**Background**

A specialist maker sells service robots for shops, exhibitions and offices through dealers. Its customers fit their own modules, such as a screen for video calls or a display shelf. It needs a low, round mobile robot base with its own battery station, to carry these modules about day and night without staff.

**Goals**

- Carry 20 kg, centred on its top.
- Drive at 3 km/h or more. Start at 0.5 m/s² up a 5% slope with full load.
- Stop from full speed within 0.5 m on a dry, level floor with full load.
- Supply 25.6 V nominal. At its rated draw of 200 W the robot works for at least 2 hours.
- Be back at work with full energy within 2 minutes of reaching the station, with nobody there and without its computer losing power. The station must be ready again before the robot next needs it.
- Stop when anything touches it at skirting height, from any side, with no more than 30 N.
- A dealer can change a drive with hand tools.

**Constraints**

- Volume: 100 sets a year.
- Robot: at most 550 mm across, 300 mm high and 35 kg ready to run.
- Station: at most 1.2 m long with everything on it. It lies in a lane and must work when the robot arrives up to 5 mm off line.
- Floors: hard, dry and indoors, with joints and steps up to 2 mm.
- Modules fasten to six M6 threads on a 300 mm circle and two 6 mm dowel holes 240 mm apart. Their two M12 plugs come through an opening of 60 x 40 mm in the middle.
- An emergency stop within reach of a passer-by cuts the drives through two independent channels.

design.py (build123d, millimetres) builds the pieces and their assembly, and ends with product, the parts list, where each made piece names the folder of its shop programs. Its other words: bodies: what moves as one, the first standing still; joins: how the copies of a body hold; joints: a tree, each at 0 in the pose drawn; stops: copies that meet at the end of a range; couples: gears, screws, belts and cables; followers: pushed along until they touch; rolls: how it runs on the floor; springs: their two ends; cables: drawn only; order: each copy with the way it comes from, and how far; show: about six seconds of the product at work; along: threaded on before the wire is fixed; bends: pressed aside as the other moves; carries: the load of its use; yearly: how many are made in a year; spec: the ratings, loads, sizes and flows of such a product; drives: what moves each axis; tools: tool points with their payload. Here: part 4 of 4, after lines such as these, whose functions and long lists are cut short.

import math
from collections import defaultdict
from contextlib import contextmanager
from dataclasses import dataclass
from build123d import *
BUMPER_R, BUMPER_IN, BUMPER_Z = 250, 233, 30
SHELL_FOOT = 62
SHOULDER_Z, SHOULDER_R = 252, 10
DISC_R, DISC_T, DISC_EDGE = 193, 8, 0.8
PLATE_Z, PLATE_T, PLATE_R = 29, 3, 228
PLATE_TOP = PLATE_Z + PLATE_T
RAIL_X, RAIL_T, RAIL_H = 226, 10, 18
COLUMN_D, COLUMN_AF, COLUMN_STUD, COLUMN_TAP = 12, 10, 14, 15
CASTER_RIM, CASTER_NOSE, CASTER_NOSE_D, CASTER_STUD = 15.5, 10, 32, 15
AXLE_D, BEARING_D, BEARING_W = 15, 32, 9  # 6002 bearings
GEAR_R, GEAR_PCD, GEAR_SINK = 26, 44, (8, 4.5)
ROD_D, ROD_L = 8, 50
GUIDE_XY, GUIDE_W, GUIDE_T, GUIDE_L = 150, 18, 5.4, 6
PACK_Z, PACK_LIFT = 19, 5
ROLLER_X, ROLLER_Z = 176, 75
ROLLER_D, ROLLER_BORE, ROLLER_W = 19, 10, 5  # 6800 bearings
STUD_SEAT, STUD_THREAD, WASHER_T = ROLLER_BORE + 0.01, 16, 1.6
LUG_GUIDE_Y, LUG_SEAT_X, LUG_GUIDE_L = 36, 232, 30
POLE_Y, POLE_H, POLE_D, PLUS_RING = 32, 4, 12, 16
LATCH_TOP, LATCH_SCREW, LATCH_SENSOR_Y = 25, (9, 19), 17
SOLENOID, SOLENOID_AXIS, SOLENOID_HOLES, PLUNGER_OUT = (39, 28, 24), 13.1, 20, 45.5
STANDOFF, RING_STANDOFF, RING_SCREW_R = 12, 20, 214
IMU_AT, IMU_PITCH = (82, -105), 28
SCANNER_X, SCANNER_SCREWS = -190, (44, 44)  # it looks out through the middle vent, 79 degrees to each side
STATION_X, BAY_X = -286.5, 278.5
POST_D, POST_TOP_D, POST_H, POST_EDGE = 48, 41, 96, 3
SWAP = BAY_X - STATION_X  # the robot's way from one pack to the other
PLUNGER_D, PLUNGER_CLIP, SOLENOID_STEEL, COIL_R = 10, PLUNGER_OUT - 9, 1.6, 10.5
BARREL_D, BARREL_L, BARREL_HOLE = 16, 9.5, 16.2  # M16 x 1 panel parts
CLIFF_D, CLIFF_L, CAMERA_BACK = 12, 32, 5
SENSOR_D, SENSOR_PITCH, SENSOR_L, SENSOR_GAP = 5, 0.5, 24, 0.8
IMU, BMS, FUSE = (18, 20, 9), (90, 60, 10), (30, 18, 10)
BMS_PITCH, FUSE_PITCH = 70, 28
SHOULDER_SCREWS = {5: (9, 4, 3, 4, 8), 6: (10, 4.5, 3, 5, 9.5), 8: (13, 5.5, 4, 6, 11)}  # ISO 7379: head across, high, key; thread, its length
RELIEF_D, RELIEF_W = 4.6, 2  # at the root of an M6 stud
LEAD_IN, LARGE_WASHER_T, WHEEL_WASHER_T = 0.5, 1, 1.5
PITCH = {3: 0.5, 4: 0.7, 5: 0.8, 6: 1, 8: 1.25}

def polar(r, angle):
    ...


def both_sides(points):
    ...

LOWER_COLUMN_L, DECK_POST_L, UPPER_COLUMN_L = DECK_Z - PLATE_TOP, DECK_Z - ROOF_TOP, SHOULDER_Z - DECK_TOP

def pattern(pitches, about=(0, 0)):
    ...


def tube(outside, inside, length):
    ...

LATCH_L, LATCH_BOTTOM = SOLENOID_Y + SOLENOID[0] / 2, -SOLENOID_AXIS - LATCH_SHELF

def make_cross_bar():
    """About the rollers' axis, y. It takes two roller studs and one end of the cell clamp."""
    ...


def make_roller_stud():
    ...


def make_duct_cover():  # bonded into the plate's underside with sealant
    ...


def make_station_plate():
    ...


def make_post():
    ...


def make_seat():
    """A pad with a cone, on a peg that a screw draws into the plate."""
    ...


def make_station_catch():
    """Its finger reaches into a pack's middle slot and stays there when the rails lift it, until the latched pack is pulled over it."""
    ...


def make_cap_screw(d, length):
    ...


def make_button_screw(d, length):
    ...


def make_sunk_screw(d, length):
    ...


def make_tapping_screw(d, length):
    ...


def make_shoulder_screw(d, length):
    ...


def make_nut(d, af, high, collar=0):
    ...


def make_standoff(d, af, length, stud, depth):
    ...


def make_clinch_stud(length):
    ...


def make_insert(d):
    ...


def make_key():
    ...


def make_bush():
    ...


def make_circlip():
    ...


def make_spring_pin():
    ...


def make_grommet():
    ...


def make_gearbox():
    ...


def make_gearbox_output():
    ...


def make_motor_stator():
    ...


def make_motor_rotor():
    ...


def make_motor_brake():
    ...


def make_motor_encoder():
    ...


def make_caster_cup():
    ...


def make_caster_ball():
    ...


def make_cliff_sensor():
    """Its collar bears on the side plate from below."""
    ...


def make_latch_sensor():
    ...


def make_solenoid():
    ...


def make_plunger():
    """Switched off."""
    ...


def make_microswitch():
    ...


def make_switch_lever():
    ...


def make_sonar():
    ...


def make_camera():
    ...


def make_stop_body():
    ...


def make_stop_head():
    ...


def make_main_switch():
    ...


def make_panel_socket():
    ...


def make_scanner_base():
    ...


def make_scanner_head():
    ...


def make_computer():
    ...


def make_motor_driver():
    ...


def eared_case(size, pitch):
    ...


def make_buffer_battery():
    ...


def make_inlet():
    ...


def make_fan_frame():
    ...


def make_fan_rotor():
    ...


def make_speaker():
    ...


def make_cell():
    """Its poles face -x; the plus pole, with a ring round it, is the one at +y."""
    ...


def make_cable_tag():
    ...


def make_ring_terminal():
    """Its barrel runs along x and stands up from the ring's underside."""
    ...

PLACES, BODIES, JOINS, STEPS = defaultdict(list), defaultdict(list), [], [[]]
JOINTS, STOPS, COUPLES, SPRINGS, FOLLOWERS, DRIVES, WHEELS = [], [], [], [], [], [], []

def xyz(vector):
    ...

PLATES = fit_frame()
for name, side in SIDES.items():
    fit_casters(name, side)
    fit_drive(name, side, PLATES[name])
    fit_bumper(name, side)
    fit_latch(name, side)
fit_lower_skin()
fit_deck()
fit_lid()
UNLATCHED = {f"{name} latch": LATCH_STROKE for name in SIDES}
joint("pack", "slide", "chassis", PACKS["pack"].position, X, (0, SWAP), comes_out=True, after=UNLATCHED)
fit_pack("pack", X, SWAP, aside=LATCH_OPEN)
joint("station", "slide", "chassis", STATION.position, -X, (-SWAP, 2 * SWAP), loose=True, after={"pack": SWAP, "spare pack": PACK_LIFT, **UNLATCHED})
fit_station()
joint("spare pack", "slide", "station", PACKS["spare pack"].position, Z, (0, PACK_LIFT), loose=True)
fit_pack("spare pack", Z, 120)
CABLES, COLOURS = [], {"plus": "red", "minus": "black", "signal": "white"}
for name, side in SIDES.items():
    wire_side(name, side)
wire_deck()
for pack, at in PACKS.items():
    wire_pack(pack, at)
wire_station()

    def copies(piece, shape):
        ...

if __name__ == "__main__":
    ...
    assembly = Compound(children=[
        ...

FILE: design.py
        *copies("Cross bar", make_cross_bar()),  # Cross bar
        *copies("Roller stud", make_roller_stud()),  # Roller stud
        *copies("Station plate", make_station_plate()),  # Station plate
        *copies("Post", make_post()),  # Post
        *copies("Seat", make_seat()),  # Seat
        *copies("Duct cover", make_duct_cover()),  # Duct cover
        *copies("Station catch", make_station_catch()),  # Station catch
        *copies("Gearbox", make_gearbox()),  # Gearbox
        *copies("Gearbox output", make_gearbox_output()),  # Gearbox output
        *copies("Motor stator", make_motor_stator()),  # Motor stator
        *copies("Motor rotor", make_motor_rotor()),  # Motor rotor
        *copies("Motor brake", make_motor_brake()),  # Motor brake
        *copies("Motor encoder", make_motor_encoder()),  # Motor encoder
        *copies("Axle bearing inner ring", tube(20.4, AXLE_D, BEARING_W)),  # Axle bearing inner ring
        *copies("Axle bearing outer ring", tube(BEARING_D, 20.5, BEARING_W)),  # Axle bearing outer ring
        *copies("Roller inner ring", tube(12.9, ROLLER_BORE, ROLLER_W)),  # Roller inner ring
        *copies("Roller outer ring", tube(ROLLER_D, 13, ROLLER_W)),  # Roller outer ring
        *copies("Pivot bush", make_bush()),  # Pivot bush
        *copies("Key", make_key()),  # Key
        *copies("Circlip", make_circlip()),  # Circlip
        *copies("Caster", make_caster_cup()),  # Caster
        *copies("Caster ball", make_caster_ball()),  # Caster ball
        *copies("Solenoid", make_solenoid()),  # Solenoid
        *copies("Solenoid plunger", make_plunger()),  # Solenoid plunger
        *copies("Solenoid spring", tube(11.8, 10.6, PLUNGER_CLIP - SOLENOID[0] / 2)),  # Solenoid spring
        *copies("Spring pin", make_spring_pin()),  # Spring pin
        *copies("Latch sensor", make_latch_sensor()),  # Latch sensor
        *copies("Cliff sensor", make_cliff_sensor()),  # Cliff sensor
        *copies("Bumper switch", make_microswitch()),  # Bumper switch
        *copies("Bumper switch lever", make_switch_lever()),  # Bumper switch lever
        *copies("Ultrasonic sensor", make_sonar()),  # Ultrasonic sensor
        *copies("Docking camera", make_camera()),  # Docking camera
        *copies("Scanner base", make_scanner_base()),  # Scanner base
        *copies("Scanner head", make_scanner_head()),  # Scanner head
        *copies("Inertial unit", eared_case(IMU, IMU_PITCH)),  # Inertial unit
        *copies("Computer", make_computer()),  # Computer
        *copies("Motor driver", make_motor_driver()),  # Motor driver
        *copies("Buffer battery", make_buffer_battery()),  # Buffer battery
        *copies("Fan frame", make_fan_frame()),  # Fan frame
        *copies("Fan rotor", make_fan_rotor()),  # Fan rotor
        *copies("Speaker", make_speaker()),  # Speaker
        *copies("Stop button body", make_stop_body()),  # Stop button body
        *copies("Stop button head", make_stop_head()),  # Stop button head
        *copies("Main switch", make_main_switch()),  # Main switch
        *copies("Module socket", make_panel_socket()),  # Module socket
        *copies("Panel nut", make_nut(BARREL_D, 18, 3)),  # Panel nut
        *copies("Grommet", make_grommet()),  # Grommet
        *copies("Cell", make_cell()),  # Cell
        *copies("Cable tag", make_cable_tag()),  # Cable tag
        *copies("Ring terminal", make_ring_terminal()),  # Ring terminal
        *copies("Battery management board", eared_case(BMS, BMS_PITCH)),  # Battery management board
        *copies("Fuse holder", eared_case(FUSE, FUSE_PITCH)),  # Fuse holder
        *copies("Charge inlet", make_inlet()),  # Charge inlet
        *copies("Spring rod", make_shoulder_screw(ROD_D, ROD_L)),  # Spring rod
        *copies("Bumper guide", make_shoulder_screw(5, GUIDE_L)),  # Bumper guide
        *copies("Lug guide", make_shoulder_screw(6, LUG_GUIDE_L)),  # Lug guide
        *copies("Standoff M3x6", make_standoff(3, 5.5, 6, 6, 4.5)),  # Standoff M3x6
        *copies("Standoff M3x12", make_standoff(3, 5.5, STANDOFF, 6, 6)),  # Standoff M3x12
        *copies("Standoff M3x20", make_standoff(3, 5.5, RING_STANDOFF, 6, 6)),  # Standoff M3x20
        *copies("Standoff M4x30", make_standoff(4, 7, SHELL_FOOT - PLATE_TOP, 8, 8)),  # Standoff M4x30
        *copies("Clinch stud M3", make_clinch_stud(15)),  # Clinch stud M3
        *copies("Clinch stud M3x10", make_clinch_stud(10)),  # Clinch stud M3x10
        *copies("Insert M3", make_insert(3)),  # Insert M3
        *copies("Insert M5", make_insert(5)),  # Insert M5
        *copies("Cap screw M3x8", make_cap_screw(3, 8)),  # Cap screw M3x8
        *copies("Cap screw M3x16", make_cap_screw(3, 16)),  # Cap screw M3x16
        *copies("Cap screw M4x10", make_cap_screw(4, 10)),  # Cap screw M4x10
        *copies("Cap screw M4x20", make_cap_screw(4, 20)),  # Cap screw M4x20
        *copies("Cap screw M4x35", make_cap_screw(4, 35)),  # Cap screw M4x35
        *copies("Cap screw M5x12", make_cap_screw(5, 12)),  # Cap screw M5x12
        *copies("Cap screw M6x16", make_cap_screw(6, 16)),  # Cap screw M6x16
        *copies("Button screw M3x5", make_button_screw(3, 5)),  # Button screw M3x5
        *copies("Button screw M3x6", make_button_screw(3, 6)),  # Button screw M3x6
        *copies("Button screw M3x8", make_button_screw(3, 8)),  # Button screw M3x8
        *copies("Button screw M4x6", make_button_screw(4, 6)),  # Button screw M4x6
        *copies("Button screw M4x10", make_button_screw(4, 10)),  # Button screw M4x10
        *copies("Button screw M6x12", make_button_screw(6, 12)),  # Button screw M6x12
        *copies("Countersunk screw M3x10", make_sunk_screw(3, 10)),  # Countersunk screw M3x10
        *copies("Countersunk screw M6x16", make_sunk_screw(6, 16)),  # Countersunk screw M6x16
        *copies("Countersunk screw M8x25", make_sunk_screw(8, 25)),  # Countersunk screw M8x25
        *copies("Tapping screw 2.2x6.5", make_tapping_screw(2.2, 6.5)),  # Tapping screw 2.2x6.5
        *copies("Tapping screw 2.2x13", make_tapping_screw(2.2, 13)),  # Tapping screw 2.2x13
        *copies("Nut M4", make_nut(4, 7, 3.2)),  # Nut M4
        *copies("Lock nut M3", make_nut(3, 5.5, 4, 1.6)),  # Lock nut M3
        *copies("Lock nut M4", make_nut(4, 7, 5, 1.8)),  # Lock nut M4
        *copies("Lock nut M6", make_nut(6, 10, 7, 1.8)),  # Lock nut M6
        *copies("Lock nut M8", make_nut(8, 13, 9.2, 2.4)),  # Lock nut M8
        *copies("Thin nut M5", make_nut(5, 8, 2.5)),  # Thin nut M5
        *copies("Thin nut M12", make_nut(12, 18, 6)),  # Thin nut M12
        *copies("Washer M6", tube(12, 6.4, WASHER_T)),  # Washer M6
        *copies("Wheel washer", tube(25, 6.4, WHEEL_WASHER_T)),  # Wheel washer
        *copies("Large washer M4", tube(12, 4.3, LARGE_WASHER_T)),  # Large washer M4
    ])


def made(name, material, finish, **more):
    return {name: {"folder": name.lower().replace(" ", "_"), "material": material, "finish": finish, **more}}


def bought(name, sold_as, material, finish, grams, **more):
    return {name: {"bought": sold_as, "material": material, "finish": finish, "grams": grams, **more}}


def thread(male, d, start, end, pitch=None, at=(0, 0)):
    return {"male": male, "d": d, "pitch": pitch or PITCH[d], "from": [*xyz(at)[:2], start], "to": [*xyz(at)[:2], end]}


def both_ends(length):
    return [thread(False, 6, 0, COLUMN_TAP), thread(False, 6, length, length - COLUMN_TAP)]


def standoff(d, af, length, stud, depth, grams):
    return bought(f"Standoff M{d}x{length}", f"spacer pillar M{d} x {length} with a {stud} mm stud, hexagon {af}", "steel", "blackened steel", grams,
                  threads=[thread(True, d, 0, -stud), thread(False, d, length, length - depth)])


def shoulder_screw(name, d, length, grams):
    size, long = SHOULDER_SCREWS[d][3:]
    return bought(name, f"socket shoulder screw, shoulder {d} x {length}, thread M{size}", "alloy steel", "blackened steel", grams, threads=[thread(True, size, -length, -length - long)])


def screws(kind, standard):
    return {name: {"bought": f"{standard} {name.split()[-1]}"} for name in PLACES if name.startswith(kind)}


BLUE, DARK_BLUE, BLACK = "#343a46 paint", "#333a48 paint", "#161719 paint"
GEARMOTOR = "right-angle planetary gearbox 16:1 with brushless motor 24 V 80 W, spring brake 0.5 N m, encoder 1024"
PULL_SOLENOID = "open-frame pull solenoid with return spring, 24 V 12 W, stroke 10"
LEVER_SWITCH = "lever microswitch, subminiature, 30 V 5 A"
STOP_BUTTON = "emergency stop button, 16 mm barrel, two NC contacts, 24 V 3 A"
BALL_CASTER, LASER_SCANNER, AXIAL_FAN = "low ball caster 25, cup 44 x 29, stem M8 x 15, steel ball, 50 kg, 2 m/s", "time-of-flight laser scanner 360 deg, 12 m, 5 V 2 W", "cooling fan 40 mm, 12 V 1 W"
BARREL = [thread(True, BARREL_D, -0.5, -BARREL_L, 1)]
TO_POST = -STATION_X - BUMPER_R - POST_D / 2  # the robot's way until the post stops the spent pack
RAMP_AT = SWAP - ROLLER_X - RAIL_X - 4  # until its rails meet the spare pack's rollers
LATCH_AT = SWAP - ROLLER_X / 2  # until the front latch lies between that pack's rollers and shuts, to stop the second pair


def roll(way):
    return {"roll": way, "station": -way, "pack": way - TO_POST}


product = {
    "name": "With its battery station",
    "yearly": 100,
    "pieces": {
        **made("Tunnel", "steel DC01", BLACK),
        **made("Side plate", "mild steel S235", BLACK),
        **made("Rail", "acetal (POM)", "black plastic"),
        **made("Deck post", "aluminium 6061-T6", "aluminium"),
        **made("Lower column", "aluminium 6061-T6", "aluminium", threads=both_ends(LOWER_COLUMN_L)),
        **made("Upper column", "aluminium 6061-T6", "aluminium", threads=[thread(True, 6, -RELIEF_W, -COLUMN_STUD), both_ends(UPPER_COLUMN_L)[1]]),
        **made("Deck", "aluminium 5052-H32", "aluminium"),
        **made("Top disc", "aluminium 6061-T6", BLACK),
        **made("Upper shell", "PC-ABS", BLUE),
        **made("Lower shell", "PC-ABS", BLUE),
        **made("Undertray", "ABS", "#1b1c1f plastic"),
        **made("Bumper", "ABS", DARK_BLUE),
        **made("Seam band", "acrylic", "#0c0c0e plastic"),
        **made("White lens", "acrylic", "#f4f4f0 plastic", folder="lens"),
        **made("Red lens", "acrylic", "#f0403a plastic", folder="lens"),
        **made("Front insert", "PA12", "black plastic"),
        **made("Switch panel", "PA12", "black plastic"),
        **made("Socket plate", "aluminium 5052-H32", "aluminium"),
        **made("Bumper block", "PA12", "black plastic"),
        **made("Bumper spring", "spring steel", "blackened steel"),
        **made("Swing arm", "aluminium 6061-T6", "aluminium"),
        **made("Left swing arm", "aluminium 6061-T6", "aluminium"),
        **made("Axle", "steel C45", "steel"),
        **made("Wheel spacer", "aluminium 6061-T6", "aluminium"),
        **made("Rim", "aluminium 6061-T6", "aluminium"),
        **made("Tyre", "rubber", "black rubber"),
        **made("Pivot fork", "aluminium 6061-T6", "aluminium"),
        **made("Pivot pin", "stainless steel 303", "stainless steel"),
        **made("Spring bracket", "aluminium 6061-T6", "aluminium"),
        **made("Spring cap", "aluminium 6061-T6", "aluminium"),
        **made("Suspension spring", "spring steel", "steel"),
        **made("Stop washer", "rubber", "black rubber"),
        **made("Latch body", "aluminium 6061-T6", "aluminium", threads=[thread(False, SENSOR_D, LATCH_BOTTOM, -SOLENOID_AXIS, SENSOR_PITCH, (0, LATCH_SENSOR_Y))]),
        **made("Latch pin", "stainless steel 303", "stainless steel"),
        **made("Contact block", "PA12", "black plastic"),
        **made("Contact leaf", "phosphor bronze", "nickel", flexible=True),
        **made("Front bracket", "aluminium 5052-H32", "aluminium"),
        **made("Buffer strap", "aluminium 5052-H32", "aluminium"),
        **made("Strap pad", "foam", "black foam"),
        **made("Power board", "FR4", "green plastic"),
        **made("Controller board", "FR4", "green plastic"),
        **made("White light board", "FR4", "black plastic"),
        **made("Red light board", "FR4", "black plastic"),
        **made("Pack tray", "aluminium 5052-H32", BLUE),
        **made("Pack cover", "aluminium 5052-H32", BLUE),
        **made("Pack end", "PC-ABS", "#343a46 plastic"),
        **made("Pack lug", "PC-ABS", "#333a48 plastic"),
        **made("End frame", "PA12", "black plastic"),
        **made("Cell clamp", "aluminium 5052-H32", BLACK),
        **made("Pack tower", "PA12", "black plastic"),
        **made("Pack strip", "brass C260", "nickel"),
        **made("Cell link", "copper", "tin"),
        **made("Cell pad", "foam", "black foam"),
        **made("Cross bar", "aluminium 6061-T6", "aluminium"),
        **made("Roller stud", "stainless steel 303", "stainless steel", threads=[thread(True, 6, -RELIEF_W, -STUD_THREAD)]),
        **made("Station plate", "aluminium 6061-T6", "#262628 paint"),
        **made("Post", "acetal (POM)", "#141414 plastic"),
        **made("Seat", "acetal (POM)", "#141414 plastic"),
        **made("Duct cover", "PET", "#141414 plastic"),
        **made("Station catch", "spring steel", "blackened steel", flexible=True),
        **bought("Gearbox", GEARMOTOR, "aluminium", "aluminium", 620, threads=[thread(False, 4, 0, -10, at=polar(GEAR_PCD / 2, 45 + 90 * k)) for k in range(4)]),
        **bought("Gearbox output", GEARMOTOR, "steel", "steel", 135),
        **bought("Motor stator", GEARMOTOR, "steel", "black paint", 440),
        **bought("Motor rotor", GEARMOTOR, "steel", "steel", 200),
        **bought("Motor brake", GEARMOTOR, "steel", "blackened steel", 190),
        **bought("Motor encoder", GEARMOTOR, "PA6", "black plastic", 15),
        "Axle bearing inner ring": {"bought": "BEARING 6002"},
        "Axle bearing outer ring": {"bought": "BEARING 6002"},
        "Roller inner ring": {"bought": "BEARING 6800"},
        "Roller outer ring": {"bought": "BEARING 6800"},
        **bought("Pivot bush", "flanged plain bush 10 x 12 x 10, flange 18, plastic", "PA6", "grey plastic", 0.7),
        **bought("Key", "parallel key DIN6885 A 5 x 5 x 16, steel C45", "steel", "steel", 2.9),
        **bought("Circlip", "shaft circlip DIN 471 10 x 1, groove 9.6 x 1.1", "spring steel", "blackened steel", 0.43, flexible=True),
        **bought("Caster", BALL_CASTER, "steel", "blackened steel", 150, threads=[thread(True, 8, PLATE_Z + 1, PLATE_Z + CASTER_STUD)]),
        **bought("Caster ball", BALL_CASTER, "bearing steel", "blackened steel", 63.8),
        **bought("Solenoid", PULL_SOLENOID, "zinc steel", "zinc steel", 95, threads=[thread(False, 3, 0, SOLENOID_STEEL, at=at) for at in both_sides([(SOLENOID_HOLES / 2, 0)])]),
        **bought("Solenoid plunger", PULL_SOLENOID, "nickel-plated steel", "steel", 26.7),
        **bought("Solenoid spring", PULL_SOLENOID, "spring steel", "steel", 0.4, flexible=True),
        **bought("Spring pin", "slotted spring pin ISO 8752 3 x 16, heavy duty, 6.32 kN", "spring steel", "blackened steel", 0.53, flexible=True),
        **bought("Latch sensor", "inductive proximity sensor M5 x 0.5, 1.5 mm, 24 V NPN", "stainless steel", "stainless steel", 3, threads=[thread(True, SENSOR_D, -1, -SENSOR_L, SENSOR_PITCH)]),
        **bought("Cliff sensor", "infrared reflex sensor M12 x 1, 50 mm, 5 V NPN", "brass", "nickel", 16, threads=[thread(True, CLIFF_D, 1, CLIFF_L, 1)]),
        **bought("Bumper switch", LEVER_SWITCH, "PBT", "black plastic", 1.6),
        **bought("Bumper switch lever", LEVER_SWITCH, "stainless steel 301", "stainless steel", 0.15),
        **bought("Ultrasonic sensor", "ultrasonic range sensor 14 mm, 40 kHz, 5 V", "aluminium", "black paint", 5),
        **bought("Docking camera", "time-of-flight depth camera module, 100 x 75 deg, 4 m, USB, 5 V 2 W", "FR4", "black plastic", 3),
        **bought("Scanner base", LASER_SCANNER, "ABS", "black plastic", 70, threads=[thread(False, 3, 0, 6, at=at) for at in pattern(SCANNER_SCREWS)]),
        **bought("Scanner head", LASER_SCANNER, "ABS", "black plastic", 40),
        **bought("Inertial unit", "six-axis inertial sensor module, I2C, 5 V", "aluminium", "red paint", 8),
        **bought("Computer", "fanless computer with wireless link, 12 V 18 W", "aluminium", "black paint", 560),
        **bought("Motor driver", "dual brushless motor driver 24 V, 2 x 10 A, CAN, with brake outputs and braking resistor", "aluminium", "aluminium", 200),
        **bought("Buffer battery", "lithium iron phosphate battery 7S 22.4 V 1.8 Ah, 20 A, with protection board and thermistor", "PVC", "blue plastic", 360),
        **bought("Fan frame", AXIAL_FAN, "PBT", "black plastic", 9),
        **bought("Fan rotor", AXIAL_FAN, "PBT", "black plastic", 5),
        **bought("Speaker", "loudspeaker 40 mm, 8 ohm 3 W", "steel", "black paint", 30),
        **bought("Stop button body", STOP_BUTTON, "PA6", "yellow plastic", 10, threads=BARREL),
        **bought("Stop button head", STOP_BUTTON, "PA6", "red plastic", 6),
        **bought("Main switch", "latching push switch, 16 mm barrel, 30 V 5 A", "stainless steel", "stainless steel", 14, threads=BARREL),
        **bought("Module socket", "M12 panel socket, 5 poles, 4 A, M16 x 1 neck", "brass", "nickel", 14, threads=BARREL),
        **bought("Panel nut", "panel nut M16 x 1, 18 across flats", "brass", "nickel", 2, threads=[thread(False, BARREL_D, 0, 3, 1)]),
        **bought("Grommet", "snap-in cable bushing for a 20 mm hole, 3 mm panel", "PA6", "black plastic", 0.8, flexible=True),
        **bought("Cell", "lithium iron phosphate prismatic cell 3.2 V 20 Ah, 20 x 100 x 140", "aluminium", "blue plastic", 560,
                 threads=[{"male": False, "d": 4, "pitch": PITCH[4], "from": [-POLE_H, y, 0], "to": [6 - POLE_H, y, 0]} for y in (-POLE_Y, POLE_Y)]),
        **bought("Cable tag", "flag ring terminal M4, 2.5 mm2", "copper", "tin", 2),
        **bought("Ring terminal", "ring terminal M3, 1.5 mm2", "copper", "tin", 0.6),
        **bought("Battery management board", "battery management board 8S 30 A, with protection, balancer, thermistor, wake line and switch inputs", "aluminium", "aluminium", 85),
        **bought("Fuse holder", "flat blade fuse holder with 20 A fuse, 32 V", "PA6", "black plastic", 7),
        **bought("Charge inlet", "flat panel connector with ears, 10 poles, 5 A each, 30 V", "PA6", "black plastic", 4),
        **shoulder_screw("Spring rod", ROD_D, ROD_L, 27),
        **shoulder_screw("Bumper guide", 5, GUIDE_L, 3.4),
        **shoulder_screw("Lug guide", 6, LUG_GUIDE_L, 10.4),
        **standoff(3, 5.5, 6, 6, 4.5, 1.4),
        **standoff(3, 5.5, STANDOFF, 6, 6, 2.7),
        **standoff(3, 5.5, RING_STANDOFF, 6, 6, 4.5),
        **standoff(4, 7, SHELL_FOOT - PLATE_TOP, 8, 8, 10.8),
        **screws("Cap screw", "ISO4762"),
        **screws("Button screw", "ISO7380"),
        **screws("Countersunk screw", "ISO10642"),
        **screws("Tapping screw", "TAPPING"),
        **screws("Lock nut", "ISO10511"),
        **screws("Nut", "ISO4032"),
        "Thin nut M5": {"bought": "ISO4035 M5x0.5"},
        "Thin nut M12": {"bought": "ISO4035 M12x1"},
        "Washer M6": {"bought": "ISO7089 M6"},
        "Clinch stud M3": {"bought": "STUD M3x15"},
        "Clinch stud M3x10": {"bought": "STUD M3x10"},
        "Insert M3": {"bought": "INSERT M3x4"},
        "Insert M5": {"bought": "INSERT M5x9.5"},
        **bought("Wheel washer", "large or penny washer M6, 25 x 1.5, zinc steel", "steel", "zinc steel", 5.4),
        **bought("Large washer M4", "large or penny washer ISO7093 M4, 12 x 1, zinc steel", "steel", "zinc steel", 0.8),
    },
    "bodies": dict(BODIES),
    "joins": JOINS,
    "joints": JOINTS,
    "stops": STOPS,
    "couples": COUPLES,
    "springs": SPRINGS,
    "followers": FOLLOWERS,
    "bends": [["Station catch-1", copy] for copy in ("Pack tray-1", "Pack end-2", "End frame-2")],  # the other catch gives way to the spare pack alike
    "drives": DRIVES,
    "rolls": {"along": [-1, 0, 0], "wheels": WHEELS},
    "tools": [{"on": "Top disc-1", "at": [0, 0, SHOULDER_Z + DISC_T], "payload_kg": 20}],
    "carries": [{"on": ["Top disc-1"], "newtons": 200}],
    "order": STEPS[0],
    # Rails, each with its source:
    #   25.6 V 20 A   pack, through its fuse and the roof contacts; diodes on the power board join it to the buffer battery
    #   22.4 V 20 A   buffer battery, during a swap: a cell fewer than the pack, so it rests until the pack is out; the power board charges it to 24.5 V at 0.25 A
    #   25.6 V 15 A   motor driver, which limits its supply current to this, behind fuse F1 and the stop relays K1 and K2 in series
    #   25.6 V 4 A    behind fuse F2 and the main switch: converters, relay coils, latches, lights and the module socket, which also takes a rescue supply
    #   12 V 2 A      power board's converter: computer and fan; the computer's ports feed scanner, camera and speaker
    #   5 V 1 A       controller board's converter: cliff and ultrasonic sensors, inertial unit and, through a regulator, the board's 3.3 V
    # Drivers and inputs:
    #   motors, brakes, encoders   motor driver, three cables a side through the deck, commanded over CAN by the controller board
    #   latch solenoids, lights    low-side transistors on the controller board; the solenoids are held in at half their current
    #   latch, cliff and ultrasonic sensors, bumper switches, inertial unit   inputs of the controller board, one cable each
    #   scanner and camera         they clear the lane for full speed; where they have not seen the floor the robot creeps at 0.1 m/s, which bumpers and cliff sensors can stop
    #   lug switches               the pack's management board, which reports them on the signal strip and keeps the strips dead until it finds the resistor of a robot or charger there
    #   station's leaves           dead until a pack answers on the signal leaf; the charger limits and fuses their 10 A
    #   stop button                one contact in each relay's coil; the relays cut the driver, the brakes close, and the module socket's stop line drops
    #   stop relays                the controller board reads button and motor rail, holds both coils off after a stop until it is reset, and closes K2 once K1 has precharged the driver
    "cables": CABLES,
    "show": [
        {"light": True, "seconds": 0.5},
        {"move": UNLATCHED, "seconds": 0.5},
        {"move": roll(TO_POST), "seconds": 0.4},
        {"move": roll(RAMP_AT), "seconds": 1.2},
        {"move": {"spare pack": PACK_LIFT}, "seconds": 0.3},
        {"move": roll(LATCH_AT), "seconds": 2},
        {"move": {"left latch": 0}, "seconds": 0.3},
        {"move": roll(SWAP), "seconds": 0.8},
        {"move": {"right latch": 0}, "seconds": 0.3},
    ],
    "spec": {"grams": 41000, "volts": 25.6, "watts": 200},  # the mass is an estimate: robot with its pack 30 kg, spare pack 7, station 4
}
